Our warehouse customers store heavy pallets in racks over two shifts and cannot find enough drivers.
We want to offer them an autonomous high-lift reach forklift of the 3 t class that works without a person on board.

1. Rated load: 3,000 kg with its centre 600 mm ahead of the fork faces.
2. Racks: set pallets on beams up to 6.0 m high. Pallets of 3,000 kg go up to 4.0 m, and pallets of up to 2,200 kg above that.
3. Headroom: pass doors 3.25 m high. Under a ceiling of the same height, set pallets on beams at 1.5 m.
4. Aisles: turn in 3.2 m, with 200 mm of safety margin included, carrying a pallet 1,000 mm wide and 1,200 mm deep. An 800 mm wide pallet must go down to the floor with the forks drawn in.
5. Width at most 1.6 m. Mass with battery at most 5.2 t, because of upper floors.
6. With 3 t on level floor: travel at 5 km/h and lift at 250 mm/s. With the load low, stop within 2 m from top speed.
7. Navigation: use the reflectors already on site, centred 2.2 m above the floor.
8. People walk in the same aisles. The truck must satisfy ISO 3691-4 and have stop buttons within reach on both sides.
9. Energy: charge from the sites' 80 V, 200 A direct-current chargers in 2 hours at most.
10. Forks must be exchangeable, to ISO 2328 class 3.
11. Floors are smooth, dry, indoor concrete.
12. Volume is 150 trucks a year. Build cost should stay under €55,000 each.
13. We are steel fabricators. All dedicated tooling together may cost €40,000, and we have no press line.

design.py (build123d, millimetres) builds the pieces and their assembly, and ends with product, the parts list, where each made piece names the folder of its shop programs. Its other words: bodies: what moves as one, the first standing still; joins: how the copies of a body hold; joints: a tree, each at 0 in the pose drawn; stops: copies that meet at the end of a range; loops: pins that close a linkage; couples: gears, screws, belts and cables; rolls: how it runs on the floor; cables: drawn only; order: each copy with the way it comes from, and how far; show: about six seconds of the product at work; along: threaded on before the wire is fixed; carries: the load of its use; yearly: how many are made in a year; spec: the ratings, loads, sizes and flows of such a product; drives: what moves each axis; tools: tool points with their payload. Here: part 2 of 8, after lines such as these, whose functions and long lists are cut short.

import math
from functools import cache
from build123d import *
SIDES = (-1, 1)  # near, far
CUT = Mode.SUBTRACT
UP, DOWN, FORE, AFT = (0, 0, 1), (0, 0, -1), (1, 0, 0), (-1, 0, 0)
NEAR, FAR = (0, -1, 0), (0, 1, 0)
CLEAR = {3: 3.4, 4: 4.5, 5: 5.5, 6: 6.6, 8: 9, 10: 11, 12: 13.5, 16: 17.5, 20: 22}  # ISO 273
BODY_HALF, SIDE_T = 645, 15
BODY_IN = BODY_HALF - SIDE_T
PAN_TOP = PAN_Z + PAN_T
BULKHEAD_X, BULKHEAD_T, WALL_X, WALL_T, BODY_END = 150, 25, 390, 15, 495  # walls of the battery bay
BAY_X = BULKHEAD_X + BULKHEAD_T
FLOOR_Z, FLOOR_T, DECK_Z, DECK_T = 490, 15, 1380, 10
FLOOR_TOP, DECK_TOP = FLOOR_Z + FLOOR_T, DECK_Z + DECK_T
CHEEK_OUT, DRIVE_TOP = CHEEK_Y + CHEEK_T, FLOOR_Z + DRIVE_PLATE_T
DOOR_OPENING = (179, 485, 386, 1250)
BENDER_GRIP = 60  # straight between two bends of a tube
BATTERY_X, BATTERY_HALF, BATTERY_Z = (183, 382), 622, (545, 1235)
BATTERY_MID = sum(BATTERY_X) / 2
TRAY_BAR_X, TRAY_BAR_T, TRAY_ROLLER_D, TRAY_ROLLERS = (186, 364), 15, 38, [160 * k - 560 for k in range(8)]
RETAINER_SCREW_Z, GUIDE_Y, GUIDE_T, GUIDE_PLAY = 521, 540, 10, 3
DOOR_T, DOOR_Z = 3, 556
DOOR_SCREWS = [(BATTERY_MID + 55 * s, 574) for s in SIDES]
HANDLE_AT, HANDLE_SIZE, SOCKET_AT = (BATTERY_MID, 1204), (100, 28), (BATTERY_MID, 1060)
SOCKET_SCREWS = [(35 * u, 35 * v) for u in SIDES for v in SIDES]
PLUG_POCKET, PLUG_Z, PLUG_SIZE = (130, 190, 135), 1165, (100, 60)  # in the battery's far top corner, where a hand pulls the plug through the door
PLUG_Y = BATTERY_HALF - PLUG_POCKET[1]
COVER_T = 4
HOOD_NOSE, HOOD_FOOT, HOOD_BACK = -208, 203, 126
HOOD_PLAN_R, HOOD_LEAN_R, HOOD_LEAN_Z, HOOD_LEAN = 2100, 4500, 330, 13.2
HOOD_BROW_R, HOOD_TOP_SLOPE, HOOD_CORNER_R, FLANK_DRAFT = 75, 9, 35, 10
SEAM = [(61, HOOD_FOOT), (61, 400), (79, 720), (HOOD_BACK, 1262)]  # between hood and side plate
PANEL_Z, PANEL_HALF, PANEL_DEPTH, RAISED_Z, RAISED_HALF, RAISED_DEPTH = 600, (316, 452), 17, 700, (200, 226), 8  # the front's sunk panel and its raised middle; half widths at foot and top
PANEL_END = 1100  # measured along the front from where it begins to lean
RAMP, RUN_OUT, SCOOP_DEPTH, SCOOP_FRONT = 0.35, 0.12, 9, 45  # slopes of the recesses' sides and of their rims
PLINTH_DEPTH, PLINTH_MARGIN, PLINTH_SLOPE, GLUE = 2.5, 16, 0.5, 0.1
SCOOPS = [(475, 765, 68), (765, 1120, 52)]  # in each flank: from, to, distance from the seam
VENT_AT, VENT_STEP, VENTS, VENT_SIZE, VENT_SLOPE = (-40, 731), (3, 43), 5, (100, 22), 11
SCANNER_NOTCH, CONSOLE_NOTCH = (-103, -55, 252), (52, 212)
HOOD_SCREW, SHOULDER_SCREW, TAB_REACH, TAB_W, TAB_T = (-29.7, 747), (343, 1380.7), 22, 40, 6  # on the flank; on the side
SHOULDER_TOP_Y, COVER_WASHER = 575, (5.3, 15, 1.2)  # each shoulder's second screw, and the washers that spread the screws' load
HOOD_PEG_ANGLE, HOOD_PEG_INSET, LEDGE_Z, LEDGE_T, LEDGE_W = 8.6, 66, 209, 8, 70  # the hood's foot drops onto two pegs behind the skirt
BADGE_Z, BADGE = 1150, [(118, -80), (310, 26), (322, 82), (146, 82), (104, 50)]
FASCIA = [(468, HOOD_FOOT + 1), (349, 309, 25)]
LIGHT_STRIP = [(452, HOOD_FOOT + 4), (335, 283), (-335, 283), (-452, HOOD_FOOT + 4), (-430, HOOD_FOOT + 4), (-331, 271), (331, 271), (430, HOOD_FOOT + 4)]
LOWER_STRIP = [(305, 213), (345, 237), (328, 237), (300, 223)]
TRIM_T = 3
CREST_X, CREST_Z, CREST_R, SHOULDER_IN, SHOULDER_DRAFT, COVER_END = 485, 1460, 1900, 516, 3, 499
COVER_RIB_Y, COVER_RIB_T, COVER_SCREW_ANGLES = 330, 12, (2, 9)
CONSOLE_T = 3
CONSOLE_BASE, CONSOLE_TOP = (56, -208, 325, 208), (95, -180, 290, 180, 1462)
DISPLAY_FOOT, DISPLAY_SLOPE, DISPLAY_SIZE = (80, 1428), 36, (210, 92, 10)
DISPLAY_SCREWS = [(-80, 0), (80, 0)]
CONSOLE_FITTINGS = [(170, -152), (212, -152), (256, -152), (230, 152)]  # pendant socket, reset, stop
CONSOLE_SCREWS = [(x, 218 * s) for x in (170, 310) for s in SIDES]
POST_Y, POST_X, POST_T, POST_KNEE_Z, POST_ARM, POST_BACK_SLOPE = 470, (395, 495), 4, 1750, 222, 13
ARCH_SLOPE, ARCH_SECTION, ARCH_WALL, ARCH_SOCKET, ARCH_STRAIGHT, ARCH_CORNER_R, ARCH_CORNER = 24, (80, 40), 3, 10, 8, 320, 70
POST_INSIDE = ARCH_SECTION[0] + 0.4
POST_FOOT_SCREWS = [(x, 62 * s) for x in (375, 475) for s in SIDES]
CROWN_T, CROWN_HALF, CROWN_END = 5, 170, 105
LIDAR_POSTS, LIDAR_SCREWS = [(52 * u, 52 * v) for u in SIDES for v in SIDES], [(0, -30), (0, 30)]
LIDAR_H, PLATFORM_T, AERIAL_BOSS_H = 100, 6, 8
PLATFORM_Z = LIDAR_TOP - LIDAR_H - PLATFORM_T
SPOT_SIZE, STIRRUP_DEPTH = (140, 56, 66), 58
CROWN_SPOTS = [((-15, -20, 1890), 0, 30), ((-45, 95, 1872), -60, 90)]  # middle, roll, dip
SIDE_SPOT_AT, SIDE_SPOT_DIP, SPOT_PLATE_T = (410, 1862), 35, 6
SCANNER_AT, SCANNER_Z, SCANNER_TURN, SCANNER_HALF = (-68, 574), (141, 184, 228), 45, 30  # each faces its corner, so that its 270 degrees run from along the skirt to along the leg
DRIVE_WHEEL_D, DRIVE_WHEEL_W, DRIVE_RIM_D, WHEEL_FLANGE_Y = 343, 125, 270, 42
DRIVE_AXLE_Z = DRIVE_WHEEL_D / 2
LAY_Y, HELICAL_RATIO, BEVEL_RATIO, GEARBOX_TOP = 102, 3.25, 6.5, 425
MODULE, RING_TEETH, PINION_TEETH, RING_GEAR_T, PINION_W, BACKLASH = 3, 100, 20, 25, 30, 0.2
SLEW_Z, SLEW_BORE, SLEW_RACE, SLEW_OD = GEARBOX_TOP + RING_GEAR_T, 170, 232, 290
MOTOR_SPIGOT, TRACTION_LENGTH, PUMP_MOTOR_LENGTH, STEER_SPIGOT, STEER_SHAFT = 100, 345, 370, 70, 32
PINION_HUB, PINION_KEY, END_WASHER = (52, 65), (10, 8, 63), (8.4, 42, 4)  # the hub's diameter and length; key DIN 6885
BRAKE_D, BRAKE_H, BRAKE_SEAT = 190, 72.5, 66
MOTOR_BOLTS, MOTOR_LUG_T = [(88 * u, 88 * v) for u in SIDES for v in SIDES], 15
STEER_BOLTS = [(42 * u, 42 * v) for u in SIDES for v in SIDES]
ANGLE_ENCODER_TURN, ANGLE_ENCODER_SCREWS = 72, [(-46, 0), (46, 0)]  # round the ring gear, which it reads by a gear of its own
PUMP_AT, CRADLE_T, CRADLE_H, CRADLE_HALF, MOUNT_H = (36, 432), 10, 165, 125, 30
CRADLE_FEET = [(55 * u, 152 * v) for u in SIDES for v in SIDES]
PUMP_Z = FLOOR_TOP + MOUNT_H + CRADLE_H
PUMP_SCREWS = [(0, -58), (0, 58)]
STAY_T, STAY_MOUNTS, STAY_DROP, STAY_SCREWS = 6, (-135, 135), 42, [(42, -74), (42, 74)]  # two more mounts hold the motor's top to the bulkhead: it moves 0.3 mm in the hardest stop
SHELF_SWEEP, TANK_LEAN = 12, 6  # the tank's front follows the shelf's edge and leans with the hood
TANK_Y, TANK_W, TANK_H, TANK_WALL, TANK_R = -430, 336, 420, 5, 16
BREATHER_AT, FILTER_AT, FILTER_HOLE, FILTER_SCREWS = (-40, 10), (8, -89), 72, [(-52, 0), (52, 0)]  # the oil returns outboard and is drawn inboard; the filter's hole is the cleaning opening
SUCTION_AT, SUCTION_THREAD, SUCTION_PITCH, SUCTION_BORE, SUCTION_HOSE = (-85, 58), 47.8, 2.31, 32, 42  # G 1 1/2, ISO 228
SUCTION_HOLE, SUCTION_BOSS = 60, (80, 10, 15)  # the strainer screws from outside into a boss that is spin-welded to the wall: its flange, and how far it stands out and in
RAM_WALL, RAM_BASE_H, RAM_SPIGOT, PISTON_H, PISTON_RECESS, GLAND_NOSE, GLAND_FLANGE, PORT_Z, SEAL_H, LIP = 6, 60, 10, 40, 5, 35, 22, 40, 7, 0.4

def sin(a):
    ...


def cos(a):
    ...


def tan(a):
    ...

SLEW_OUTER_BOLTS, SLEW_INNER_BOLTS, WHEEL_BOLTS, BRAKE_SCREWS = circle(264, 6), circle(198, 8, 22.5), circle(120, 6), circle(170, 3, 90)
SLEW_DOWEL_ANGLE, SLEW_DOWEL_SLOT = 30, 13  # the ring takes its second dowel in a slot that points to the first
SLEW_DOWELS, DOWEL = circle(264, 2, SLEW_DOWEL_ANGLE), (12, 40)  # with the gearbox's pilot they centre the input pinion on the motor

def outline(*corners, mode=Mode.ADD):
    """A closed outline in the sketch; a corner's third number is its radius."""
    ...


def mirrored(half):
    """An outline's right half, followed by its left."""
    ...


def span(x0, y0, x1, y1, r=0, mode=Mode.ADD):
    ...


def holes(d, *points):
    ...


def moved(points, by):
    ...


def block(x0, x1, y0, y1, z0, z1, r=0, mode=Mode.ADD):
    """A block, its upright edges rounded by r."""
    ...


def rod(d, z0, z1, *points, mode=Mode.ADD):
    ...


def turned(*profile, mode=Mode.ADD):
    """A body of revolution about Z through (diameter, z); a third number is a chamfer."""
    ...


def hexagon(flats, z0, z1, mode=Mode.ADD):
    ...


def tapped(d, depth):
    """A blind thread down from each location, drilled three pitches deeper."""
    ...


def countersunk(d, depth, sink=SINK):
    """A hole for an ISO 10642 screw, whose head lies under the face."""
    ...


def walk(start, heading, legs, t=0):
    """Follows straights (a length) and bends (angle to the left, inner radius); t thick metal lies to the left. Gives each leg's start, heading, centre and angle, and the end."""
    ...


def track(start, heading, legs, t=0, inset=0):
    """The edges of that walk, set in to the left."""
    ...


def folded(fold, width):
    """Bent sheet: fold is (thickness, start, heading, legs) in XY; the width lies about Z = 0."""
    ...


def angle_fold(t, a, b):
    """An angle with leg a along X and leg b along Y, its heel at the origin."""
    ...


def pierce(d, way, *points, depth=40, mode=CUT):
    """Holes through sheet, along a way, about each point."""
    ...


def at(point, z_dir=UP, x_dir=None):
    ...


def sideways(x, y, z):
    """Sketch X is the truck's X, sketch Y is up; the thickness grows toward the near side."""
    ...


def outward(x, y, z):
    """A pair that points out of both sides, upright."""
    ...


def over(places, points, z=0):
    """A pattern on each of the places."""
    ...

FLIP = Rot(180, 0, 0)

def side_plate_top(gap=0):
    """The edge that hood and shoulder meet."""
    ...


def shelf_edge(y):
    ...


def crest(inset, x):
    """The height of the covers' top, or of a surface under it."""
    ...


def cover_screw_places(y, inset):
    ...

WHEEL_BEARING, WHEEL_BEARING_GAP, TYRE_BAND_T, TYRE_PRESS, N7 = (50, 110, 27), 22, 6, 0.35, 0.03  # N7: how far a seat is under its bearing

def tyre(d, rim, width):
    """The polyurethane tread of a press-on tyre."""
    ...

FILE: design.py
# ================================================================ Battery

@cache
def make_battery():
    (x0, x1), (z0, z1) = BATTERY_X, BATTERY_Z
    with BuildPart() as p:
        block(x0, x1, -BATTERY_HALF, BATTERY_HALF, z0, z1, 6)
        block(x0 + 20, x1 - 20, 0.5 - BODY_IN, BODY_IN - 0.5, z0, DOOR_Z - 2)  # the skid that the retainers hold
        block(BATTERY_MID - PLUG_POCKET[0] / 2, BATTERY_MID + PLUG_POCKET[0] / 2, PLUG_Y, BATTERY_HALF, z1 - PLUG_POCKET[2], z1, mode=CUT)
        with Locations(at((BATTERY_MID, PLUG_Y, PLUG_Z), FAR, AFT)):
            block(-PLUG_SIZE[0] / 2, PLUG_SIZE[0] / 2, -PLUG_SIZE[1] / 2, PLUG_SIZE[1] / 2, -30, 0, mode=CUT)  # socket of the 640 A plug
        with Locations(*outward(HANDLE_AT[0], BATTERY_HALF, HANDLE_AT[1])):
            block(-55, 55, -18, 18, -40, 0, 8, CUT)
        with Locations(sideways(SOCKET_AT[0], -BATTERY_HALF, SOCKET_AT[1])):
            rod(62, -50, 0, mode=CUT)
            rod(6, -14, 0, *SOCKET_SCREWS, mode=CUT)
        with Locations(*(q for x, z in DOOR_SCREWS for q in outward(x, BATTERY_HALF, z))):
            rod(8, -16, 0, mode=CUT)
    return p.part


@cache
def make_battery_plug():
    w, h = (size / 2 + 0.02 for size in PLUG_SIZE)  # a push fit in the socket
    with BuildPart() as p:
        block(-w, w, -h, h, -30, 110, 6)
        block(-w, w, -8, 8, 110, 165, 4)  # the handle
        block(8 - w, w - 8, -8, 8, 110, 150, mode=CUT)
    return p.part


def door_outline():
    span(DOOR_OPENING[0] + 3, DOOR_Z, DOOR_OPENING[2] - 2, BATTERY_Z[1], 5)
    holes(CLEAR[8], *DOOR_SCREWS)


@cache
def make_battery_door():
    with BuildPart() as p:
        with BuildSketch():
            door_outline()
            with Locations(HANDLE_AT):
                SlotOverall(*HANDLE_SIZE, mode=CUT)
            holes(62, SOCKET_AT)
            holes(CLEAR[6], *moved(SOCKET_SCREWS, SOCKET_AT))
        extrude(amount=DOOR_T)
    return p.part


@cache
def make_blind_door():
    with BuildPart() as p:
        with BuildSketch():
            door_outline()
            span(BATTERY_MID - PLUG_POCKET[0] / 2, BATTERY_Z[1] - PLUG_POCKET[2], BATTERY_MID + PLUG_POCKET[0] / 2, BATTERY_Z[1] + 20, 10, CUT)
        extrude(amount=DOOR_T)
    return p.part


@cache
def make_retainer():
    with BuildPart() as p:
        with BuildSketch():
            span(DOOR_OPENING[0] + 2, DOOR_OPENING[1] + 2, DOOR_OPENING[2] - 2, DOOR_Z - 3, 7)
        extrude(amount=SIDE_T)
        with Locations(*((x + TRAY_BAR_T / 2, RETAINER_SCREW_Z, SIDE_T) for x in TRAY_BAR_X)):
            countersunk(8, SIDE_T)
    return p.part


@cache
def make_battery_guide():
    """Keeps a top edge of the battery off the wall, and holds it down."""
    gap = BATTERY_X[0] - BAY_X - GUIDE_PLAY
    with BuildPart() as p:
        with BuildSketch():
            outline((0, -20), (gap, -20), (gap, GUIDE_PLAY), (32, GUIDE_PLAY), (32, 16), (0, 38))
        extrude(amount=GUIDE_T)
    return p.part


@cache
def make_charging_socket():
    with BuildPart() as p:
        block(-46, 46, -46, 46, 0, 6, 9)
        turned((0, -45), (60, -45), (60, 6), (76, 6), (76, 20), (82, 20), (82, 34, 3), (50, 34), (46, 37), (0, 37))
        block(36, 54, -13, 13, 12, 32, 3)  # the cap's catch
        block(-50, -36, -16, 16, 8, 30, 3)  # its hinge
        rod(CLEAR[6], 0, 6, *SOCKET_SCREWS, mode=CUT)
    return p.part


@cache
def make_tray_roller():
    half = (TRAY_BAR_X[1] - TRAY_BAR_X[0] + TRAY_BAR_T) / 2
    with BuildPart() as p:
        block(-6, 6, -6, 6, -half, half)
        rod(TRAY_ROLLER_D, TRAY_BAR_T + 0.5 - half, half - TRAY_BAR_T - 0.5)
    return p.part


# ================================================================ Covers: ABS, vacuum formed and trimmed

def hood_x(y, z):
    """The hood's front surface."""
    lean = HOOD_LEAN_R - math.sqrt(HOOD_LEAN_R ** 2 - max(z - HOOD_LEAN_Z, 0) ** 2)
    return HOOD_NOSE + HOOD_PLAN_R - math.sqrt((HOOD_PLAN_R - lean) ** 2 - y * y)


@cache
def flank(wall=0):
    """The hood's near flank: X runs back to the seam, Y up along it."""
    foot = Vector(54, -BODY_HALF, HOOD_FOOT)
    up = (Vector(SEAM[-1][0], -BODY_HALF, SEAM[-1][1]) - foot).normalized()
    back = Vector(up.Z, 0, -up.X) * cos(FLANK_DRAFT) + Vector(NEAR) * sin(FLANK_DRAFT)
    return Plane(foot, x_dir=back, z_dir=back.cross(up)).offset(-wall)


def both_sides(place):
    """A place on the near side, and its mirror image, with Y and Z mirrored truly."""
    plane = Plane(place)
    o, x, z = (Vector(v.X, -v.Y, v.Z) for v in (plane.origin, plane.x_dir, plane.z_dir))
    return [place, at(o, z, -x)]


def lower(a, b, k):
    """The lower of two, blended where they are within k."""
    return min(a, b) - max(k - abs(a - b), 0) ** 2 / (4 * k)


def higher(a, b, k):
    return -lower(-a, -b, k)


def sunk(inside, depth):
    """How deep a blended recess is, so far inside its rim."""
    return lower(higher(RAMP * inside, RUN_OUT * inside, 2) + 1, depth, 3)


def relief(surface, us, vs, wall, way):
    """A cutter: surface(u, v), set in by wall, is lofted through its sections and drawn out toward a way."""
    surface = cache(surface)

    def point(u, v):
        normal = (surface(u + us.step, v) - surface(u - us.step, v)).cross(surface(u, v + vs.step) - surface(u, v - vs.step)).normalized()
        return surface(u, v) - normal * math.copysign(wall, normal.dot(way))
    sections = [Wire([Edge.make_spline([point(u, v) for v in vs], parameters=list(map(float, vs)))]) for u in us]
    return Solid.extrude(Shell.make_loft(sections).face(), way * 80)


BADGE_LEAN = math.degrees(math.asin((BADGE_Z - HOOD_LEAN_Z) / HOOD_LEAN_R))
BADGE_PLANE = Plane((hood_x(0, BADGE_Z), 0, BADGE_Z), x_dir=NEAR, z_dir=(-cos(BADGE_LEAN), 0, sin(BADGE_LEAN))).offset(-PLINTH_DEPTH)


def plinth_depth(point):
    """Under a point of the hood's front: the frame that carries the badge, with its sloped sides."""
    x, y, z = ((point - BADGE_PLANE.origin).dot(d) for d in (BADGE_PLANE.x_dir, BADGE_PLANE.y_dir, BADGE_PLANE.z_dir))
    here, corners, gaps, inside = complex(x, y), [complex(*c) for c in mirrored(BADGE)], [], False
    for a, b in zip(corners, corners[1:] + corners[:1]):
        gaps.append(abs(here - a - (b - a) * min(max(((here - a) / (b - a)).real, 0), 1)))
        inside ^= (a.imag > y) != (b.imag > y) and x < a.real + (y - a.imag) * (b - a).real / (b - a).imag
    land = math.hypot(x, z + HOOD_PLAN_R) - HOOD_PLAN_R + GLUE
    return land + higher(0, PLINTH_SLOPE * ((0 if inside else min(gaps)) - PLINTH_MARGIN), 4)


def hood_front(run, y):
    """The front's sunk panel, with its raised middle and the badge's frame. run: the way up the middle line and over the brow."""
    lean = min(math.degrees(run / HOOD_LEAN_R), HOOD_LEAN)
    brow = lean + math.degrees((run - math.radians(lean) * HOOD_LEAN_R) / HOOD_BROW_R)
    r = HOOD_PLAN_R - HOOD_LEAN_R + (HOOD_LEAN_R - HOOD_BROW_R) * cos(lean) + HOOD_BROW_R * cos(brow)
    z = HOOD_LEAN_Z + (HOOD_LEAN_R - HOOD_BROW_R) * sin(lean) + HOOD_BROW_R * sin(brow)
    out = Vector(-math.sqrt(r * r - y * y), y, 0) / r
    point = Vector(HOOD_NOSE + HOOD_PLAN_R, 0, z) + out * r
    half, middle = (top - (top - foot) * ((CREST_Z - z) / (CREST_Z - PANEL_Z)) ** 2 for foot, top in (PANEL_HALF, RAISED_HALF))
    panel = sunk(lower(half - abs(y), z - PANEL_Z, 50), PANEL_DEPTH)
    raised = RAISED_DEPTH + higher(0, RAMP * higher(abs(y) - middle, RAISED_Z - z, 40), 3)
    depth = lower(lower(lower(panel, raised, 3), plinth_depth(point), 4), RUN_OUT * (PANEL_END - run), 2)
    return point - (out * cos(brow) + Vector(UP) * sin(brow)) * depth


def hood_scoops(u, v):
    """The flank's two scoops, which run out toward the front."""
    point = flank().from_local_coords((u, v))
    inside = higher(*(lower(lower(v - low, high - v, 30), -seam - u, 30) for low, high, seam in SCOOPS), 30)
    front = RUN_OUT * (point.X - hood_x(BODY_HALF - HOOD_CORNER_R, point.Z) - SCOOP_FRONT)
    return point - flank().z_dir * lower(sunk(inside, SCOOP_DEPTH), front, 2)


@cache
def hood_body(wall, foot, back):
    """The hood as one solid, set in by wall."""
    def ray(a):
        return Vector(-cos(a), sin(a))
    lean_centre = Vector(HOOD_NOSE + HOOD_LEAN_R, HOOD_LEAN_Z)
    brow_centre = lean_centre + ray(HOOD_LEAN) * (HOOD_LEAN_R - HOOD_BROW_R)
    top = brow_centre + ray(90 - HOOD_TOP_SLOPE) * (HOOD_BROW_R - wall)
    with BuildPart() as p:
        with BuildSketch(Plane.XZ):
            with BuildLine():
                ThreePointArc(*(lean_centre + ray(a) * (HOOD_LEAN_R - wall) for a in (0, HOOD_LEAN / 2, HOOD_LEAN)))
                ThreePointArc(*(brow_centre + ray(a) * (HOOD_BROW_R - wall) for a in (HOOD_LEAN, 45, 90 - HOOD_TOP_SLOPE)))
                Polyline(top, (top.X + 400, top.Y + 400 * tan(HOOD_TOP_SLOPE)), (top.X + 400, foot), (HOOD_NOSE + wall, foot), (HOOD_NOSE + wall, HOOD_LEAN_Z))
            make_face()
        revolve(axis=Axis((HOOD_NOSE + HOOD_PLAN_R, 0, 0), UP), revolution_arc=25)
        split(bisect_by=flank(wall), keep=Keep.BOTTOM)
        rim = p.faces().filter_by(flank(wall))[0].edges().sort_by(Axis.X)[:-1]
        fillet([e for e in rim if e.center().Z > foot + 1], HOOD_CORNER_R - wall)
        split(bisect_by=Plane.YZ.offset(back), keep=Keep.BOTTOM)
        add(relief(hood_scoops, range(-220, 0, 8), range(SCOOPS[0][0] - 40, SCOOPS[-1][1] + 45, 8), wall, flank().z_dir), mode=CUT)
        mirror(about=Plane.XZ)
        add(relief(hood_front, range(PANEL_Z - HOOD_LEAN_Z - 40, PANEL_END + 21, 10), range(-490, 491, 10), wall, Vector(-cos(30), 0, sin(30))), mode=CUT)
    return p.part


HOOD_SCREW_PLACES = both_sides(Location(flank()) * Pos(*HOOD_SCREW))


HOOD_RIM = [(x - 1, z) for x, z in [(SEAM[0][0], HOOD_FOOT - 30), *SEAM[1:], (HOOD_BACK + 3, SEAM[-1][1] + 35)]]


def hood_trim():
    """The scanner's notch and the vents, seen from the side."""
    x0, x1, top = SCANNER_NOTCH
    with BuildSketch() as s:
        span(x0, HOOD_FOOT - 30, x1, top, 10)
        with Locations(*((VENT_AT[0] + k * VENT_STEP[0], VENT_AT[1] + k * VENT_STEP[1]) for k in range(VENTS))):
            SlotOverall(*VENT_SIZE, rotation=VENT_SLOPE)
    return s.sketch


@cache
def make_hood():
    with BuildPart() as p:
        add(hood_body(0, HOOD_FOOT, HOOD_BACK - 1))
        add(hood_body(COVER_T, HOOD_FOOT - 60, HOOD_BACK + 20), mode=CUT)
        for side in SIDES:
            extrude(sideways(0, side * (BODY_HALF - 35), 0) * hood_trim(), amount=60, both=True, mode=CUT)
            with BuildSketch(sideways(0, side * BODY_HALF, 0)):
                outline(*HOOD_RIM, (HOOD_BACK + 30, HOOD_RIM[-1][1]), (HOOD_BACK + 30, HOOD_RIM[0][1]))
            extrude(amount=20, both=True, mode=CUT)
        block(HOOD_NOSE - 50, HOOD_BACK, 2 - BODY_HALF, BODY_HALF - 2, 0, CREST_Z, mode=Mode.INTERSECT)  # a narrow land along each rim, on which the hood lies to be trimmed
        block(CONSOLE_NOTCH[0], HOOD_BACK + 40, -CONSOLE_NOTCH[1], CONSOLE_NOTCH[1], DECK_TOP, CREST_Z, 20, CUT)
        for place in HOOD_SCREW_PLACES:
            pierce(CLEAR[5], place.z_axis.direction, place.position)
    return p.part


@cache
def make_hood_ledge():
    """About its peg; its front edge follows the hood's inside."""
    with BuildPart() as p:
        with BuildSketch():
            span(-HOOD_PEG_INSET, -LEDGE_W / 2, 15, LEDGE_W / 2)
            with Locations((HOOD_PLAN_R - HOOD_PEG_INSET, 0)):
                Circle(HOOD_PLAN_R - COVER_T - GLUE, mode=Mode.INTERSECT)
            holes(14, (0, 0))
        extrude(amount=LEDGE_T)
    return p.part


def curved_trim(corners, radius, t):
    """Sheet cut to an outline in (Y, Z) and rolled about Z to face -X."""
    with BuildSketch(Plane.YZ) as s:
        outline(*corners)
    drum = Solid.make_cylinder(radius, 1000, Plane((0, 0, -400))).faces().filter_by(GeomType.CYLINDER)[0]
    thicken((drum & extrude(s.sketch, amount=-radius - 10, dir=FORE, mode=Mode.PRIVATE)).faces()[0], amount=t)


@cache
def make_badge():
    with BuildPart() as p:
        curved_trim(mirrored([(*c, 8) for c in BADGE]), HOOD_PLAN_R, TRIM_T)
    return p.part


@cache
def make_fascia():
    with BuildPart() as p:
        curved_trim(mirrored(FASCIA), HOOD_PLAN_R, TRIM_T)
    return p.part


@cache
def make_light_strip():
    with BuildPart() as p:
        curved_trim(LIGHT_STRIP, HOOD_PLAN_R + TRIM_T, TRIM_T)
    return p.part


@cache
def make_lower_strip():
    with BuildPart() as p:
        curved_trim(mirrored(LOWER_STRIP), HOOD_PLAN_R + TRIM_T, TRIM_T)
    return p.part


@cache
def shoulder_body(wall, x0, x1, inner, foot):
    """The far shoulder as one solid, set in by wall."""
    side, top = BODY_HALF - wall, CREST_Z - wall
    with BuildPart() as p:
        with BuildSketch(Plane.YZ.offset(CREST_X)):
            outline((inner, 1100), (side, 1100), (side, top - (side - SHOULDER_IN) * tan(SHOULDER_DRAFT), HOOD_CORNER_R - wall), (inner, top - (inner - SHOULDER_IN) * tan(SHOULDER_DRAFT)))
        revolve(axis=Axis((CREST_X, 0, CREST_Z - CREST_R), FAR))
        block(x0, x1, inner - 10, side + 10, foot, CREST_Z + 50, mode=Mode.INTERSECT)
    return p.part


def shoulder_trim():
    """What the router takes off the shoulder's lower edge."""
    (x0, z0), corner, (x1, z1) = side_plate_top(1)[-3:]
    slope = (z1 - corner[1]) / (x1 - corner[0])
    with BuildSketch() as s:
        outline((x0, z0), corner, (x1 + 30, z1 + 30 * slope), (x1 + 30, z0 - 30), (x0, z0 - 30))
    return s.sketch


SHOULDER_TOP_SCREWS = [Pos(BODY_END - TAB_REACH, s * SHOULDER_TOP_Y, crest((SHOULDER_TOP_Y - SHOULDER_IN) * tan(SHOULDER_DRAFT), CREST_X)) * Rot(-s * SHOULDER_DRAFT, 0, 0) for s in SIDES]


@cache
def make_far_shoulder():
    with BuildPart() as p:
        add(shoulder_body(0, HOOD_BACK, COVER_END, SHOULDER_IN, SEAM[-1][1]))
        add(shoulder_body(COVER_T, HOOD_BACK - 20, COVER_END + 20, SHOULDER_IN - 15, SEAM[-1][1] - 20), mode=CUT)
        extrude(sideways(0, BODY_HALF, 0) * shoulder_trim(), amount=10, both=True, mode=CUT)
        pierce(CLEAR[5], FAR, (SHOULDER_SCREW[0], BODY_HALF, SHOULDER_SCREW[1]))
        pierce(CLEAR[5], SHOULDER_TOP_SCREWS[1].z_axis.direction, SHOULDER_TOP_SCREWS[1].position)
    return p.part


@cache
def make_near_shoulder():
    with BuildPart() as p:
        add(mirror(make_far_shoulder(), Plane.XZ, mode=Mode.PRIVATE))
    return p.part


COVER_LAND = 4  # stays flat at each end
TOP_COVER_FROM, TOP_COVER_TO = (math.degrees(math.asin((CREST_X - x) / CREST_R)) for x in (COVER_END - COVER_LAND, HOOD_BACK + 1 + COVER_LAND))
TOP_COVER_FOLD = (COVER_T, Vector(COVER_LAND, CREST_R).rotate(Axis.Z, TOP_COVER_FROM), 180 + TOP_COVER_FROM, [COVER_LAND, (TOP_COVER_TO - TOP_COVER_FROM, CREST_R - COVER_T), COVER_LAND])
TOP_COVER_NOTCHES = [(CONSOLE_BASE[2] - 12, 8 - CONSOLE_NOTCH[1], CONSOLE_NOTCH[1] - 8, -400), *((POST_X[0] - 2, *sorted((s * (POST_Y - 46), s * (SHOULDER_IN + 10))), 400) for s in SIDES)]  # console and posts
TOP_COVER_PLACE = sideways(CREST_X, 0, CREST_Z - CREST_R)


@cache
def make_top_cover():
    with BuildPart() as p:
        folded(TOP_COVER_FOLD, 2 * SHOULDER_IN - 2)
        for x, y0, y1, run in TOP_COVER_NOTCHES:
            with Locations(Rot(0, 0, math.degrees(math.asin((CREST_X - x) / CREST_R)))):
                block(*sorted((0, run)), CREST_R - 100, CREST_R + 20, y0, y1, mode=CUT)
        for s in SIDES:
            for place in cover_screw_places(s * COVER_RIB_Y, 0):
                place = TOP_COVER_PLACE.inverse() * place
                pierce(CLEAR[5], place.z_axis.direction, place.position)
    return p.part


DISPLAY_PLANE = Plane((DISPLAY_FOOT[0], 0, DISPLAY_FOOT[1]), x_dir=NEAR, z_dir=(-sin(DISPLAY_SLOPE), 0, cos(DISPLAY_SLOPE)))
DISPLAY_PLACE = Location(DISPLAY_PLANE) * Pos(0, DISPLAY_SIZE[1] / 2 + 8)


@cache
def console_body(wall):
    """The console as one solid, set in by wall: a low island, a desk for the display, and the rim."""
    x0, y0, x1, y1 = CONSOLE_BASE
    def hill(faces):
        solid = Solid.make_box(600, 600, 300, Plane((-100, -300, DECK_TOP - 30)))
        for point, normal in faces:
            solid = solid.split(Plane(point, z_dir=normal).offset(-wall), Keep.BOTTOM)
        return solid.fillet(10 - wall, [e for e in solid.edges() if e.center().Z > DECK_TOP - 29])
    desk = (DISPLAY_PLANE.origin, DISPLAY_PLANE.z_dir)
    with BuildPart() as p:
        add(hill([((0, 0, CONSOLE_TOP[4]), UP), ((x1, 0, DECK_TOP), (cos(25), 0, sin(25))), ((x0 + 24, 0, DECK_TOP), (-cos(38), 0, sin(38))), *(((0, s * y1, DECK_TOP), (0, s * cos(18), sin(18))) for s in SIDES)]))
        add(hill([desk, ((x0, 0, DECK_TOP), (-cos(15), 0, sin(15))), ((245, 0, DECK_TOP), (cos(32), 0, sin(32))), *(((0, s * 145, DECK_TOP), (0, s * cos(12), sin(12))) for s in SIDES)]))
        block(x0 - 14, x1 + 20, y0 - 22, y1 + 22, DECK_TOP - 30, DECK_TOP + CONSOLE_T - wall)
    return p.part


@cache
def make_console():
    x0, y0, x1, y1 = CONSOLE_BASE
    with BuildPart() as p:
        add(console_body(0))
        add(console_body(CONSOLE_T), mode=CUT)
        block(x0 - 10, x1 + 16, y0 - 18, y1 + 18, DECK_TOP, DECK_TOP + 200, mode=Mode.INTERSECT)
        pierce(CLEAR[5], UP, *((*q, DECK_TOP) for q in CONSOLE_SCREWS), depth=8)
        pierce(22.5, UP, *((*q, CONSOLE_TOP[4]) for q in CONSOLE_FITTINGS), depth=12)
        pierce(CLEAR[4], DISPLAY_PLANE.z_dir, *(q.position for q in over([DISPLAY_PLACE], DISPLAY_SCREWS)), depth=12)
        pierce(20, DISPLAY_PLANE.z_dir, DISPLAY_PLACE.position, depth=12)
    return p.part


@cache
def make_display():
    w, h, t = DISPLAY_SIZE
    with BuildPart() as p:
        block(-w / 2, w / 2, -h / 2, h / 2, 0, t, 6)
        block(8 - w / 2, w / 2 - 8, 7 - h / 2, h / 2 - 7, t - 1, t, mode=CUT)
        rod(16, -14, 0)
        rod(4, 0, 7, *DISPLAY_SCREWS, mode=CUT)
    return p.part


@cache
def make_stop_button():
    """A mushroom button in a 22 mm hole, IEC 60947-5-5."""
    with BuildPart() as p:
        turned((0, -36), (22, -36), (22, 0), (29, 0), (29, 7), (20, 7), (20, 13), (41, 15), (41, 25, 3), (0, 27))
    return p.part


@cache
def make_push_button():
    with BuildPart() as p:
        turned((0, -35), (22, -35), (22, 0), (30, 0), (30, 9), (26, 9), (26, 16, 2), (0, 16))
    return p.part


@cache
def make_key_switch():
    with BuildPart() as p:
        turned((0, -35), (22, -35), (22, 0), (30, 0), (30, 7), (24, 7), (24, 12, 1), (0, 12))
        block(-5, 5, -1, 1, 0, 12, mode=CUT)
    return p.part


@cache
def make_pendant_socket():
    with BuildPart() as p:
        turned((0, -25), (22, -25), (22, 0), (30, 0), (30, 5), (25, 5), (25, 14), (28, 14), (28, 28, 2), (0, 28))
    return p.part


@cache
def make_panel_nut():
    with BuildPart() as p:
        hexagon(27, 0, 5)
        rod(22, 0, 5, mode=CUT)
    return p.part


# ================================================================ Sensor arch

ARCH_WAY, ARCH_NORMAL = Vector(-cos(ARCH_SLOPE), sin(ARCH_SLOPE)), Vector(sin(ARCH_SLOPE), cos(ARCH_SLOPE))
POST_Z, POST_MOUTH_H = DECK_TOP + DECK_T, ARCH_SECTION[1] + 2 * POST_T
POST_KNEE = Vector(POST_X[0], POST_KNEE_Z)
POST_CHIN = POST_KNEE + ARCH_WAY * POST_ARM
POST_BROW = POST_CHIN + ARCH_NORMAL * POST_MOUTH_H
POST_NAPE = Vector(POST_X[1], POST_BROW.Y - (POST_X[1] - POST_BROW.X) * tan(POST_BACK_SLOPE))
KNEE_R, NAPE_R = 6, 45
KNEE_CUT, NAPE_CUT = KNEE_R * tan(45 - ARCH_SLOPE / 2), NAPE_R * tan(45 - POST_BACK_SLOPE / 2)
POST_FRONT_FOLD = (POST_T, POST_CHIN, -ARCH_SLOPE, [POST_ARM - KNEE_CUT, (ARCH_SLOPE - 90, KNEE_R), POST_KNEE_Z - POST_Z - KNEE_CUT])
POST_BACK_FOLD = (POST_T, (POST_X[1], POST_Z), 90, [POST_NAPE.Y - POST_Z - NAPE_CUT, (90 - POST_BACK_SLOPE, NAPE_R - POST_T), (POST_NAPE - POST_BROW).length - NAPE_CUT])
ARCH_MOUTH = POST_CHIN + ARCH_NORMAL * (POST_MOUTH_H / 2)
ARCH_PLACE = at((ARCH_MOUTH.X, 0, ARCH_MOUTH.Y), (ARCH_NORMAL.X, 0, ARCH_NORMAL.Y), (ARCH_WAY.X, 0, ARCH_WAY.Y))
ARCH_CROWN_R = (POST_Y - ARCH_CORNER_R * (1 - cos(ARCH_CORNER)) - BENDER_GRIP * sin(ARCH_CORNER)) / cos(ARCH_CORNER)
ARCH_PATH = ((-ARCH_SOCKET, -POST_Y), 0, [ARCH_SOCKET + ARCH_STRAIGHT, (ARCH_CORNER, ARCH_CORNER_R), BENDER_GRIP, (180 - 2 * ARCH_CORNER, ARCH_CROWN_R), BENDER_GRIP, (ARCH_CORNER, ARCH_CORNER_R), ARCH_SOCKET + ARCH_STRAIGHT])
ARCH_DEPTH = ARCH_STRAIGHT + ARCH_CORNER_R * sin(ARCH_CORNER) + BENDER_GRIP * cos(ARCH_CORNER) + ARCH_CROWN_R * (1 - sin(ARCH_CORNER))
ARCH_CABLE_HOLE, AERIAL_AT = (ARCH_DEPTH - ARCH_SECTION[0] / 2, 0, -3), (10, POST_Y)
CROWN_START = ARCH_MOUTH + ARCH_WAY * (ARCH_DEPTH + 8) + ARCH_NORMAL * (ARCH_SECTION[1] / 2)
CROWN_TAB = [62, (ARCH_SLOPE, 8)]
CROWN_KNEE = walk(CROWN_START, -ARCH_SLOPE, CROWN_TAB, CROWN_T)[-1][0]
CROWN_FOLD, CROWN_Z = (CROWN_T, CROWN_START, -ARCH_SLOPE, [*CROWN_TAB, CROWN_END - CROWN_KNEE.X]), CROWN_KNEE.Y
HANGER_T, HANGER_FOOT = 4, 26
HANGERS = [(x + 22 * k, y + STIRRUP_DEPTH + HANGER_T) for k, ((x, y, _), _, _) in enumerate(CROWN_SPOTS)]


POST_CABLE_HOLE = (SIDE_SPOT_AT[0] + 40, POST_KNEE_Z + 25)


@cache
def make_grommet(hole):
    with BuildPart() as p:
        turned((hole - 4, -6), (hole + 0.6, -6, 0.5), (hole + 0.6, 0), (hole + 6, 0), (hole + 6, 2, 1), (hole - 4, 2))
    return p.part


@cache
def make_post_side():
    with BuildPart() as p:
        with BuildSketch():
            outline((POST_X[0], POST_Z), (POST_KNEE.X, POST_KNEE.Y, KNEE_R), (POST_CHIN.X, POST_CHIN.Y), (POST_BROW.X, POST_BROW.Y), (POST_NAPE.X, POST_NAPE.Y, NAPE_R), (POST_X[1], POST_Z))
            holes(14, POST_CABLE_HOLE)
        extrude(amount=POST_T)
    return p.part


@cache
def make_post_front():
    with BuildPart() as p:
        folded(POST_FRONT_FOLD, POST_INSIDE)
    return p.part


@cache
def make_post_back():
    with BuildPart() as p:
        folded(POST_BACK_FOLD, POST_INSIDE)
    return p.part


@cache
def make_post_foot():
    with BuildPart() as p:
        with BuildSketch():
            span(POST_X[0] - 38, -80, POST_X[1] - 0.5, 80, 6)
            span(POST_X[0] + 15, -30, POST_X[1] - 15, 30, 15, CUT)
            holes(CLEAR[10], *POST_FOOT_SCREWS)
        extrude(amount=DECK_T)
    return p.part


@cache
def make_arch():
    w, h = ARCH_SECTION
    with BuildPart() as p:
        with BuildSketch(Plane((*ARCH_PATH[0], 0), x_dir=FAR, z_dir=FORE)):
            RectangleRounded(w, h, 2 * ARCH_WALL)
            RectangleRounded(w - 2 * ARCH_WALL, h - 2 * ARCH_WALL, ARCH_WALL, mode=CUT)
        sweep(path=Wire(track(*ARCH_PATH)))
        pierce(22, FORE, ARCH_CABLE_HOLE, depth=12)
        pierce(10, UP, (*AERIAL_AT, h / 2), depth=12)
    return p.part


@cache
def make_crown_plate():
    with BuildPart() as p:
        folded(CROWN_FOLD, 2 * CROWN_HALF)
        pierce(CLEAR[5], FAR, *((x, CROWN_Z, y) for x, y in LIDAR_POSTS))
        pierce(5, FAR, *((x + 11 * s, CROWN_Z, HANGER_FOOT - y) for x, y in HANGERS for s in SIDES))
        pierce(22, FAR, (80, CROWN_Z, 0))
    return p.part


HANGER_FOLD = angle_fold(HANGER_T, 38, 150)


@cache
def make_lamp_hanger():
    with BuildPart() as p:
        folded(HANGER_FOLD, 76)
        pierce(CLEAR[5], FAR, *((HANGER_FOOT, 0, 11 * s) for s in SIDES))
        pierce(CLEAR[8], FORE, *((0, CROWN_Z - z, -22 * k) for k, ((_, _, z), _, _) in enumerate(CROWN_SPOTS)))
    return p.part


@cache
def make_spot_plate():
    x, z = SIDE_SPOT_AT
    with BuildPart() as p:
        with BuildSketch():
            outline((x - 115, z - 35, 8), (x + 45, z - 62, 8), (x + 45, z + 25, 8), (x - 115, z + 55, 12))
            holes(CLEAR[8], SIDE_SPOT_AT)
        extrude(amount=SPOT_PLATE_T)
    return p.part

@cache
def make_spot_stirrup():
    half = SPOT_SIZE[0] / 2
    with BuildPart() as p:
        block(-half - 3, half + 3, -13, 13, 0, STIRRUP_DEPTH + 13)
        block(-half, half, -13, 13, 3, STIRRUP_DEPTH + 13, mode=CUT)
        with Locations(*(at((s * (half + 3), 0, STIRRUP_DEPTH), (s, 0, 0)) for s in SIDES)):
            hexagon(13, 0, 5)
        hexagon(13, 3, 10)
        rod(8, 0, 10, mode=CUT)
    return p.part


@cache
def make_spot_lamp():
    w, h, d = SPOT_SIZE
    with BuildPart() as p:
        block(-w / 2, w / 2, -h / 2, h / 2, -8, d / 2, 12)
        with GridLocations(12, 1, 11, 1):
            block(-2, 2, 3 - h / 2, h / 2 - 3, -d / 2, -8)  # cooling fins
        block(12 - w / 2, w / 2 - 12, 9 - h / 2, h / 2 - 9, d / 2 - 4, d / 2, 10, CUT)
    return p.part


@cache
def make_spot_lens():
    w, h, d = SPOT_SIZE
    with BuildPart() as p:
        block(12 - w / 2, w / 2 - 12, 9 - h / 2, h / 2 - 9, d / 2 - 4, d / 2 - 1, 10)
        with GridLocations(54, 1, 2, 1):
            turned((0, d / 2 - 1), (34, d / 2 - 1), (26, d / 2 + 3), (0, d / 2 + 5))
    return p.part


@cache
def make_lidar_post():
    height = PLATFORM_Z - CROWN_Z - CROWN_T
    with BuildPart() as p:
        rod(12, 0, height)
        with Locations(Pos(0, 0, height), FLIP):
            tapped(5, 14)
    return p.part


@cache
def make_lidar_platform():
    with BuildPart() as p:
        with BuildSketch():
            RectangleRounded(124, 124, 10)
            holes(CLEAR[5], *LIDAR_POSTS, *LIDAR_SCREWS)
        extrude(amount=PLATFORM_T)
    return p.part


@cache
def make_lidar_base():
    with BuildPart() as p:
        block(-48, 48, -48, 48, 0, 18, 16)
        with Locations(at((48, -20, 9), FORE)):
            rod(14, -4, 16)  # M12 plug
        rod(5, 0, 12, *LIDAR_SCREWS, mode=CUT)
    return p.part


@cache
def make_lidar_head():
    with BuildPart() as p:
        block(-48, 48, -48, 48, 18, 50, 16)
        chamfer(p.edges().group_by(Axis.Z)[-1], 6)
        turned((0, 50), (30, 50), (30, LIDAR_H - 7), (88, LIDAR_H - 7), (88, LIDAR_H - 3), (70, LIDAR_H), (0, LIDAR_H))
    return p.part


@cache
def make_lidar_window():
    with BuildPart() as p:
        turned((66, 50), (72, 50), (68, LIDAR_H - 7), (62, LIDAR_H - 7))
    return p.part


@cache
def make_aerial_boss():
    with BuildPart() as p:
        turned((8, 0), (18, 0), (18, AERIAL_BOSS_H), (8, AERIAL_BOSS_H))
    return p.part


@cache
def make_aerial():
    with BuildPart() as p:
        turned((0, -8), (8, -8), (8, 0), (18, 0), (18, 6), (13, 12), (9, 112, 2), (0, 112))
    return p.part


SCANNER_FOLD = angle_fold(3, 42, SCANNER_Z[2] - PAN_TOP)
SCANNER_SCREWS = [(-20, 0), (20, 0)]


@cache
def make_scanner_bracket():
    with BuildPart() as p:
        folded(SCANNER_FOLD, 2 * SCANNER_HALF - 6)
        pierce(CLEAR[6], FAR, *((28, 0, 17 * s) for s in SIDES))
        pierce(CLEAR[4], FORE, *((0, sum(SCANNER_Z[1:]) / 2 - PAN_TOP, u) for u, _ in SCANNER_SCREWS))
    return p.part


@cache
def make_scanner():
    half = (SCANNER_Z[2] - SCANNER_Z[1]) / 2
    with BuildPart() as p:
        block(-SCANNER_HALF, SCANNER_HALF, 0, 2 * SCANNER_HALF, -half, half, 7)
        with Locations(*(at((u, 0, 0), NEAR) for u, _ in SCANNER_SCREWS)):
            rod(4, -8, 0, mode=CUT)
    return p.part


@cache
def make_scanner_optics():
    half = (SCANNER_Z[2] - SCANNER_Z[1]) / 2
    with BuildPart() as p:
        with Locations((0, SCANNER_HALF)):
            turned((0, -half), (52, -half), (42, SCANNER_Z[0] - SCANNER_Z[1] - half, 3), (0, SCANNER_Z[0] - SCANNER_Z[1] - half))
    return p.part


# ================================================================ Drive unit

def along_axle(y=0):
    return at((0, y, DRIVE_AXLE_Z), FAR, FORE)


def motor_stator(length):
    """An AC induction motor with a ribbed end shield."""
    turned((MOTOR_SPIGOT - 0.04, -6, 1), (MOTOR_SPIGOT - 0.04, 0), (212, 0), (212, 30), (200, 34), (200, length - 85), (214, length - 80), (214, length, 6), (0, length), (0, -6))
    for x, y in MOTOR_BOLTS:
        with Locations(Rot(0, 0, math.degrees(math.atan2(y, x)))):
            block(90, 140, -14, 14, 0, MOTOR_LUG_T, 6)
    with PolarLocations(107, 20):
        block(-6, 6, -6, 6, length - 68, length - 18, mode=CUT)
    block(-126, -90, -55, 55, length - 150, length - 100, 4)  # terminal board
    rod(CLEAR[10], 0, MOTOR_LUG_T, *MOTOR_BOLTS, mode=CUT)
    turned((0, -6), (36, -6), (36, 4), (72, 4), (72, 23), (60, 23), (60, 30), (165, 30), (165, 70), (116, 70), (116, length - 100), (165, length - 100), (165, length - 60),
           (72, length - 60), (72, length - 8), (36, length - 8), (36, length), (0, length), mode=CUT)


def motor_rotor(length, bottom, top):
    turned((0, bottom), (30, bottom, 1), (30, 23), (38, 23), (38, 72), (114.8, 72), (114.8, length - 102), (38, length - 102), (38, length - 58), (30, length - 58), (30, top, 1), (0, top))


@cache
def make_traction_stator():
    with BuildPart() as p:
        motor_stator(TRACTION_LENGTH)
        rod(8, TRACTION_LENGTH - 16, TRACTION_LENGTH, *BRAKE_SCREWS, mode=CUT)
    return p.part


@cache
def make_traction_rotor():
    with BuildPart() as p:
        motor_rotor(TRACTION_LENGTH, -72, TRACTION_LENGTH + 32)
        block(11, 18, -4, 4, -70, -38)  # keys, DIN 6885
        block(11, 18, -4, 4, TRACTION_LENGTH + 3, TRACTION_LENGTH + 30)
    return p.part


@cache
def make_motor_bearing():
    with BuildPart() as p:
        turned((30.1, 0), (72, 0, 1), (72, 19, 1), (30.1, 19))
    return p.part


@cache
def make_motor_encoder():
    with BuildPart() as p:
        turned((31, 0), (72, 0), (72, 14), (31, 14))
    return p.part


@cache
def make_pump_stator():
    with BuildPart() as p:
        motor_stator(PUMP_MOTOR_LENGTH)
        rod(10, 0, 20, *((y, x) for x, y in PUMP_SCREWS), mode=CUT)
        rod(8, PUMP_MOTOR_LENGTH - 16, PUMP_MOTOR_LENGTH, *((y, -x) for x, y in STAY_SCREWS), mode=CUT)
    return p.part


@cache
def make_pump_rotor():
    with BuildPart() as p:
        motor_rotor(PUMP_MOTOR_LENGTH, -26, PUMP_MOTOR_LENGTH - 2)
        block(11, 18, -4, 4, -25, -7)  # key, DIN 6885
    return p.part


@cache
def make_brake_body():
    with BuildPart() as p:
        turned((52, 11.1), (BRAKE_D, 11.1), (BRAKE_D, 21), (BRAKE_D - 5, 21), (BRAKE_D - 5, 22), (BRAKE_D, 22), (BRAKE_D, BRAKE_H, 2), (52, BRAKE_H))
        rod(13, 0, 11.1, *BRAKE_SCREWS)
        rod(8.4, 0, BRAKE_H, *BRAKE_SCREWS, mode=CUT)
        rod(14, BRAKE_SEAT, BRAKE_H, *BRAKE_SCREWS, mode=CUT)
    return p.part


@cache
def make_brake_disc():
    with BuildPart() as p:
        turned((30, 0.1), (149, 0.1), (149, 11), (48, 11), (48, 31), (30, 31))
        block(0, 18.3, -4, 4, 0, 31, mode=CUT)
    return p.part


@cache
def make_gearbox_case():
    with BuildPart() as p:
        rod(228, 357, GEARBOX_TOP)
        rod(174, 357, GEARBOX_TOP, (0, LAY_Y))
        rod(92, GEARBOX_TOP, 470)
        turned((0, GEARBOX_TOP), (SLEW_BORE - 0.03, GEARBOX_TOP), (SLEW_BORE - 0.03, SLEW_Z + 10, 1), (0, SLEW_Z + 10))  # pilot for ring gear and slewing ring
        block(-48, 48, 66, 142, DRIVE_AXLE_Z, 360, 14)
        with Locations(along_axle()):
            turned((0, -27), (116, -27, 3), (122, 22), (200, 34, 6), (200, 128, 6), (110, 138), (104, 150, 3), (0, 150))
            turned((0, -27), (90, -27), (90, 7), (82, 7), (82, 30), (176, 46), (176, 121), (80, 121), (80, 143), (0, 143), mode=CUT)
        rod(64, 367, 408, mode=CUT)
        rod(162, 367, 408, (0, LAY_Y), mode=CUT)
        rod(75, 408, 470, mode=CUT)
        rod(52, 235, 367, (0, LAY_Y), mode=CUT)
        rod(10, GEARBOX_TOP - 15, GEARBOX_TOP, *SLEW_INNER_BOLTS, mode=CUT)
    return p.part


@cache
def make_input_pinion():
    """The bought gearbox's teeth are drawn as their pitch cylinders and cones"""
    pitch = 2 * LAY_Y / (1 + HELICAL_RATIO) - 0.4
    with BuildPart() as p:
        turned((0, 370), (pitch, 370, 1), (pitch, 405), (52, 405), (52, 407.95), (45, 407.95), (45, 424.05), (52, 424.05), (52, 426), (45, 426), (45, 480, 1), (30, 480), (30, 440), (0, 440))
        block(0, 18.3, -4, 4, 440, 480, mode=CUT)
    return p.part


@cache
def make_lay_shaft():
    pitch = 2 * LAY_Y * HELICAL_RATIO / (1 + HELICAL_RATIO) - 0.4
    with BuildPart() as p:
        turned((0, DRIVE_AXLE_Z + 55), (110 / BEVEL_RATIO, DRIVE_AXLE_Z + 55), (160 / BEVEL_RATIO, DRIVE_AXLE_Z + 80), (25, DRIVE_AXLE_Z + 82), (25, 278), (31, 278), (31, 345), (25, 345), (25, 372), (pitch, 372, 1), (pitch, 403, 1), (0, 403))
    return p.part


@cache
def make_wheel_shaft():
    def cone(r):
        return 2 * r, LAY_Y - r / BEVEL_RATIO - 0.3
    with BuildPart() as p:
        turned((0, -WHEEL_FLANGE_Y - 12), (79.96, -WHEEL_FLANGE_Y - 12, 1), (79.96, -WHEEL_FLANGE_Y), (150, -WHEEL_FLANGE_Y, 1), (150, -28, 1), (50, -28), (50, 7), (60, 7), (60, 66), (160, 66), cone(80), cone(55), (106, 84), (50, 84), (50, 123), (40, 123), (40, 141), (0, 141))
        rod(12, -WHEEL_FLANGE_Y, -28, *WHEEL_BOLTS, mode=CUT)
    return p.part


def ring(bore, od, width):
    with BuildPart() as p:
        turned((bore, 0), (od, 0, 0.8), (od, width, 0.8), (bore, width))
    return p.part


@cache
def make_hub_bearing():  # 30210
    return ring(50.1, 90, 21.75)


@cache
def make_tail_bearing():  # 30208
    return ring(40.1, 80, 19.75)


@cache
def make_lay_bearing():  # 30205
    return ring(25.1, 52, 16.25)


@cache
def make_input_bearing():  # 6009
    return ring(45.1, 75, 16)


@cache
def make_shaft_seal(shaft, od, width):
    """DIN 3760, its lip drawn as free."""
    with BuildPart() as p:
        turned((shaft + 4, 0), (od + LIP, 0), (od + LIP, width), (od - 5, width), (od - 5, 2.5), (shaft + 7, 2.5), (shaft + 5, width - 1), (shaft - 4 * LIP, width - 2), (shaft - 4 * LIP, width - 4))
    return p.part


@cache
def make_drive_rim():
    w, disc = DRIVE_WHEEL_W / 2, -WHEEL_FLANGE_Y
    with BuildPart() as p:
        turned((80, disc, 1), (80, disc - 12), (170, disc - 12), (190, -w), (DRIVE_RIM_D + TYRE_PRESS, -w, 1), (DRIVE_RIM_D + TYRE_PRESS, w, 1), (240, w, 1), (236, disc + 14), (208, disc))
        rod(CLEAR[12], disc - 12, disc, *WHEEL_BOLTS, mode=CUT)
    return p.part


@cache
def make_drive_tyre():
    with BuildPart() as p:
        tyre(DRIVE_WHEEL_D, DRIVE_RIM_D, DRIVE_WHEEL_W)
    return p.part


@cache
def make_slewing_outer():
    h = FLOOR_Z - SLEW_Z
    with BuildPart() as p:
        turned((SLEW_RACE + 0.1, 3), (SLEW_OD, 3, 1), (SLEW_OD, h, 1), (SLEW_RACE + 0.1, h), (SLEW_RACE + 0.1, 28), (SLEW_RACE + 16.1, 20), (SLEW_RACE + 0.1, 12))
        rod(12, 3, h, *SLEW_OUTER_BOLTS, mode=CUT)
        rod(DOWEL[0], h - DOWEL[1] / 2, h, SLEW_DOWELS[0], mode=CUT)
        with BuildSketch(Plane.XY.offset(h)):
            with Locations(SLEW_DOWELS[1]):
                SlotOverall(SLEW_DOWEL_SLOT, DOWEL[0], rotation=SLEW_DOWEL_ANGLE)
        extrude(amount=-DOWEL[1] / 2, mode=CUT)
    return p.part


@cache
def make_slewing_inner():
    h = FLOOR_Z - SLEW_Z - 3
    with BuildPart() as p:
        turned((SLEW_BORE, 0, 1), (SLEW_RACE, 0), (SLEW_RACE, 12), (SLEW_RACE + 16, 20), (SLEW_RACE, 28), (SLEW_RACE, h), (SLEW_BORE, h, 1))
        rod(CLEAR[10], 0, h, *SLEW_INNER_BOLTS, mode=CUT)
        rod(18, h - 11, h, *SLEW_INNER_BOLTS, mode=CUT)
    return p.part


def gear_face(teeth):
    """Involute teeth at 20 degrees, the first on +X; their roots are straight, without the hob's fillets"""
    pitch = MODULE * teeth / 2
    base, tip, root = pitch * cos(20), pitch + MODULE, pitch - 1.25 * MODULE
    def half(r):
        a = math.acos(min(base / r, 1))
        return math.degrees((math.pi * MODULE / 2 - BACKLASH) / (2 * pitch) + tan(20) - math.radians(20) - math.tan(a) + a)
    def point(r, a):
        return r * cos(a), r * sin(a)
    radii, edges = [max(base, root) + (tip - max(base, root)) * u for u in ((0, 0.15, 0.4, 0.7, 1) if base > root else (0, 0.5, 1))], []
    for k in range(teeth):
        a, b = 360 * k / teeth, 360 * (k + 1) / teeth
        for s in SIDES:
            edges += [Edge.make_three_point_arc(*(point(r, a + s * half(r)) for r in radii[n:n + 3])) for n in range(0, len(radii) - 1, 2)]
            if base > root:
                edges.append(Edge.make_line(point(root, a + s * half(base)), point(base, a + s * half(base))))
        edges += [Edge.make_line(point(tip, a - half(tip)), point(tip, a + half(tip))), Edge.make_line(point(root, a + half(radii[0])), point(root, b - half(radii[0])))]
    return Face(Wire(edges))


@cache
def make_ring_gear():
    with BuildPart() as p:
        with BuildSketch():
            add(gear_face(RING_TEETH))
            holes(SLEW_BORE, (0, 0))
            holes(CLEAR[10], *SLEW_INNER_BOLTS)
        extrude(amount=RING_GEAR_T)
    return p.part


PINION_KEYWAY = (PINION_KEY[0], STEER_SHAFT / 2 + 3.3)  # DIN 6885


@cache
def make_steering_pinion():
    with BuildPart() as p:
        extrude(gear_face(PINION_TEETH), amount=PINION_W, dir=UP)
        rod(PINION_HUB[0], PINION_W, PINION_HUB[1])
        rod(STEER_SHAFT, 0, PINION_HUB[1], mode=CUT)
        block(0, PINION_KEYWAY[1], -PINION_KEYWAY[0] / 2, PINION_KEYWAY[0] / 2, 0, PINION_HUB[1], mode=CUT)
    return p.part


PINION_Z = GEARBOX_TOP - (PINION_W - RING_GEAR_T) / 2


@cache
def make_steering_motor():
    with BuildPart() as p:
        turned((0, -10), (STEER_SPIGOT - 0.04, -10, 1), (STEER_SPIGOT - 0.04, 0), (96, 0), (96, 125), (106, 130), (106, 335, 5), (80, 335), (80, 372, 5), (0, 372))
        block(-51, 51, -51, 51, 0, 12, 8)
        for z in (150, 172, 290, 312):
            turned((102, z), (108, z), (108, z + 8), (102, z + 8), mode=CUT)
        rod(CLEAR[8], 0, 12, *STEER_BOLTS, mode=CUT)
        turned((0, -10), (40.1, -10), (40.1, 10), (50.1, 10), (50.1, 30), (0, 30), mode=CUT)
    return p.part


@cache
def make_steering_output():
    z, (width, height, length) = PINION_Z - DRIVE_TOP, PINION_KEY
    with BuildPart() as p:
        turned((0, z + 0.5), (STEER_SHAFT - 0.02, z + 0.5, 1), (STEER_SHAFT - 0.02, z + PINION_HUB[1]), (40, z + PINION_HUB[1]), (40, 10.05), (50, 10.05), (50, 29.95), (0, 29.95))
        block(STEER_SHAFT / 2 + 3 - height, STEER_SHAFT / 2 + 3, 0.01 - width / 2, width / 2 - 0.01, z + 1.5, z + 1.5 + length)
        rod(8, z, z + 22, mode=CUT)
    return p.part


@cache
def make_angle_encoder():
    with BuildPart() as p:
        turned((0, -10), (STEER_SPIGOT - 0.04, -10, 1), (STEER_SPIGOT - 0.04, 0), (76, 0), (76, 5), (58, 5), (58, 60, 3), (0, 60))
        block(-53, 53, -9, 9, 0, 5, 6)
        rod(CLEAR[6], 0, 5, *ANGLE_ENCODER_SCREWS, mode=CUT)
        turned((0, -10), (15.1, -10), (15.1, 10), (25.1, 10), (25.1, 30), (0, 30), mode=CUT)
    return p.part


@cache
def make_encoder_gear():
    """It stays above the gearbox, which swings past under it."""
    z = GEARBOX_TOP + 3 - DRIVE_TOP
    with BuildPart() as p:
        extrude(Pos(0, 0, z) * gear_face(PINION_TEETH), amount=20, dir=UP)
        turned((0, z), (15, z), (15, 10.05), (25, 10.05), (25, 29.95), (0, 29.95))
    return p.part


@cache
def make_home_switch():
    with BuildPart() as p:
        rod(12, GEARBOX_TOP + 3 - DRIVE_TOP, 25)
        hexagon(17, 0, 4)
    return p.part


# ================================================================ Oil supply

STAY_HEEL = (BULKHEAD_X - MOUNT_H, PUMP_AT[1], PUMP_Z + PUMP_MOTOR_LENGTH + STAY_T)
STAY_FOLD, STAY_NOTCH = angle_fold(STAY_T, 62, STAY_DROP + 24), (22, 90)
CRADLE_FOLD = (CRADLE_T, (-CRADLE_HALF - 55, 0), 0, [45, (90, 10), CRADLE_H - 40, (-90, 10), 2 * CRADLE_HALF - 40, (-90, 10), CRADLE_H - 40, (90, 10), 45])


@cache
def make_pump_cradle():
    with BuildPart() as p:
        folded(CRADLE_FOLD, 206)
        pierce(160, FAR, (0, CRADLE_H, 0))
        pierce(10, FAR, *((y, CRADLE_H, x) for x, y in MOTOR_BOLTS))
        pierce(CLEAR[8], FAR, *((y, 0, x) for x, y in CRADLE_FEET))
    return p.part


@cache
def make_pump_stay():
    """It lies on the motor's end shield, with an ear down either side."""
    with BuildPart() as p:
        folded(STAY_FOLD, 2 * STAY_MOUNTS[1] + 50)
        with Locations(at((0, -10, 0), FAR, FORE)):
            block(-20, STAY_NOTCH[0], -STAY_NOTCH[1], STAY_NOTCH[1], 0, 100, 6, CUT)
        pierce(CLEAR[8], FAR, *((STAY_HEEL[0] - PUMP_AT[0] - x, 0, y) for x, y in STAY_SCREWS))
        pierce(CLEAR[8], FORE, *((0, STAY_DROP, y) for y in STAY_MOUNTS))
    return p.part


@cache
def make_rubber_mount():
    with BuildPart() as p:
        turned((0, -13), (8, -13), (8, 0), (40, 0), (40, 3), (36, MOUNT_H / 2), (40, MOUNT_H - 3), (40, MOUNT_H), (8, MOUNT_H), (8, MOUNT_H - 12), (0, MOUNT_H - 12))
    return p.part


@cache
def make_gear_pump():
    with BuildPart() as p:
        block(-40, 40, -70, 70, -20, 0, 30)
        block(-44, 44, -42, 42, -135, -20, 16)
        with Locations(at((-44, 0, -55), AFT)):
            hexagon(34, -2, 14)
        pierce(SUCTION_HOSE, FORE, (-80, 0, -105), depth=80, mode=Mode.ADD)  # the suction elbow
        block(-160, -112, -24, 24, -129, -81, 8)
        pierce(SUCTION_HOSE, FAR, (-136, -35, -105), depth=30, mode=Mode.ADD)
        rod(MOTOR_SPIGOT + 0.1, -6.5, 0, mode=CUT)
        rod(30.1, -28, 0, mode=CUT)
        block(-4, 4, 0, 18.3, -28, 0, mode=CUT)
        rod(CLEAR[10], -20, 0, *PUMP_SCREWS, mode=CUT)
    return p.part


def tank_body(wall):
    """The tank as one solid, set in by wall; X is the truck's."""
    front = Plane((shelf_edge(-TANK_Y) - 1.4, 0, 0), z_dir=(-1, -tan(SHELF_SWEEP), tan(TANK_LEAN)))
    with BuildPart() as p:
        block(HOOD_NOSE, BULKHEAD_X - wall, wall - TANK_W / 2, TANK_W / 2 - wall, wall, TANK_H - wall)
        split(bisect_by=front.offset(-wall), keep=Keep.BOTTOM)
        fillet(p.edges(), TANK_R - wall)
    return p.part


@cache
def make_oil_tank():
    with BuildPart() as p:
        add(tank_body(0))
        add(tank_body(TANK_WALL), mode=CUT)
        pierce(25, UP, (*BREATHER_AT, TANK_H))
        pierce(FILTER_HOLE, UP, (*FILTER_AT, TANK_H))
        pierce(13, UP, *((*q, TANK_H) for q in moved(FILTER_SCREWS, FILTER_AT)))
        pierce(SUCTION_HOLE, FAR, (SUCTION_AT[0], TANK_W / 2, SUCTION_AT[1]))
    return p.part


TANK_GROMMET = [(24, -14), (28, -TANK_WALL - 0.1), (26, -TANK_WALL - 0.1), (26, 0)]  # squeezed in the tank's 25 mm hole, with a barb behind the wall


@cache
def make_tank_breather():
    with BuildPart() as p:
        turned((0, -120), (6, -120), (6, -25), (24, -25), *TANK_GROMMET, (44, 0), (44, 10), (30, 10), (30, 18), (62, 18), (62, 48, 6), (0, 48))
    return p.part


WELL_NUT_FLANGE, FILTER_EAR = 1.5, 8


@cache
def make_well_nut():
    with BuildPart() as p:
        turned((6, -16), (13.4, -16, 1), (13.4, 0), (16, 0), (16, WELL_NUT_FLANGE), (6, WELL_NUT_FLANGE))
    return p.part
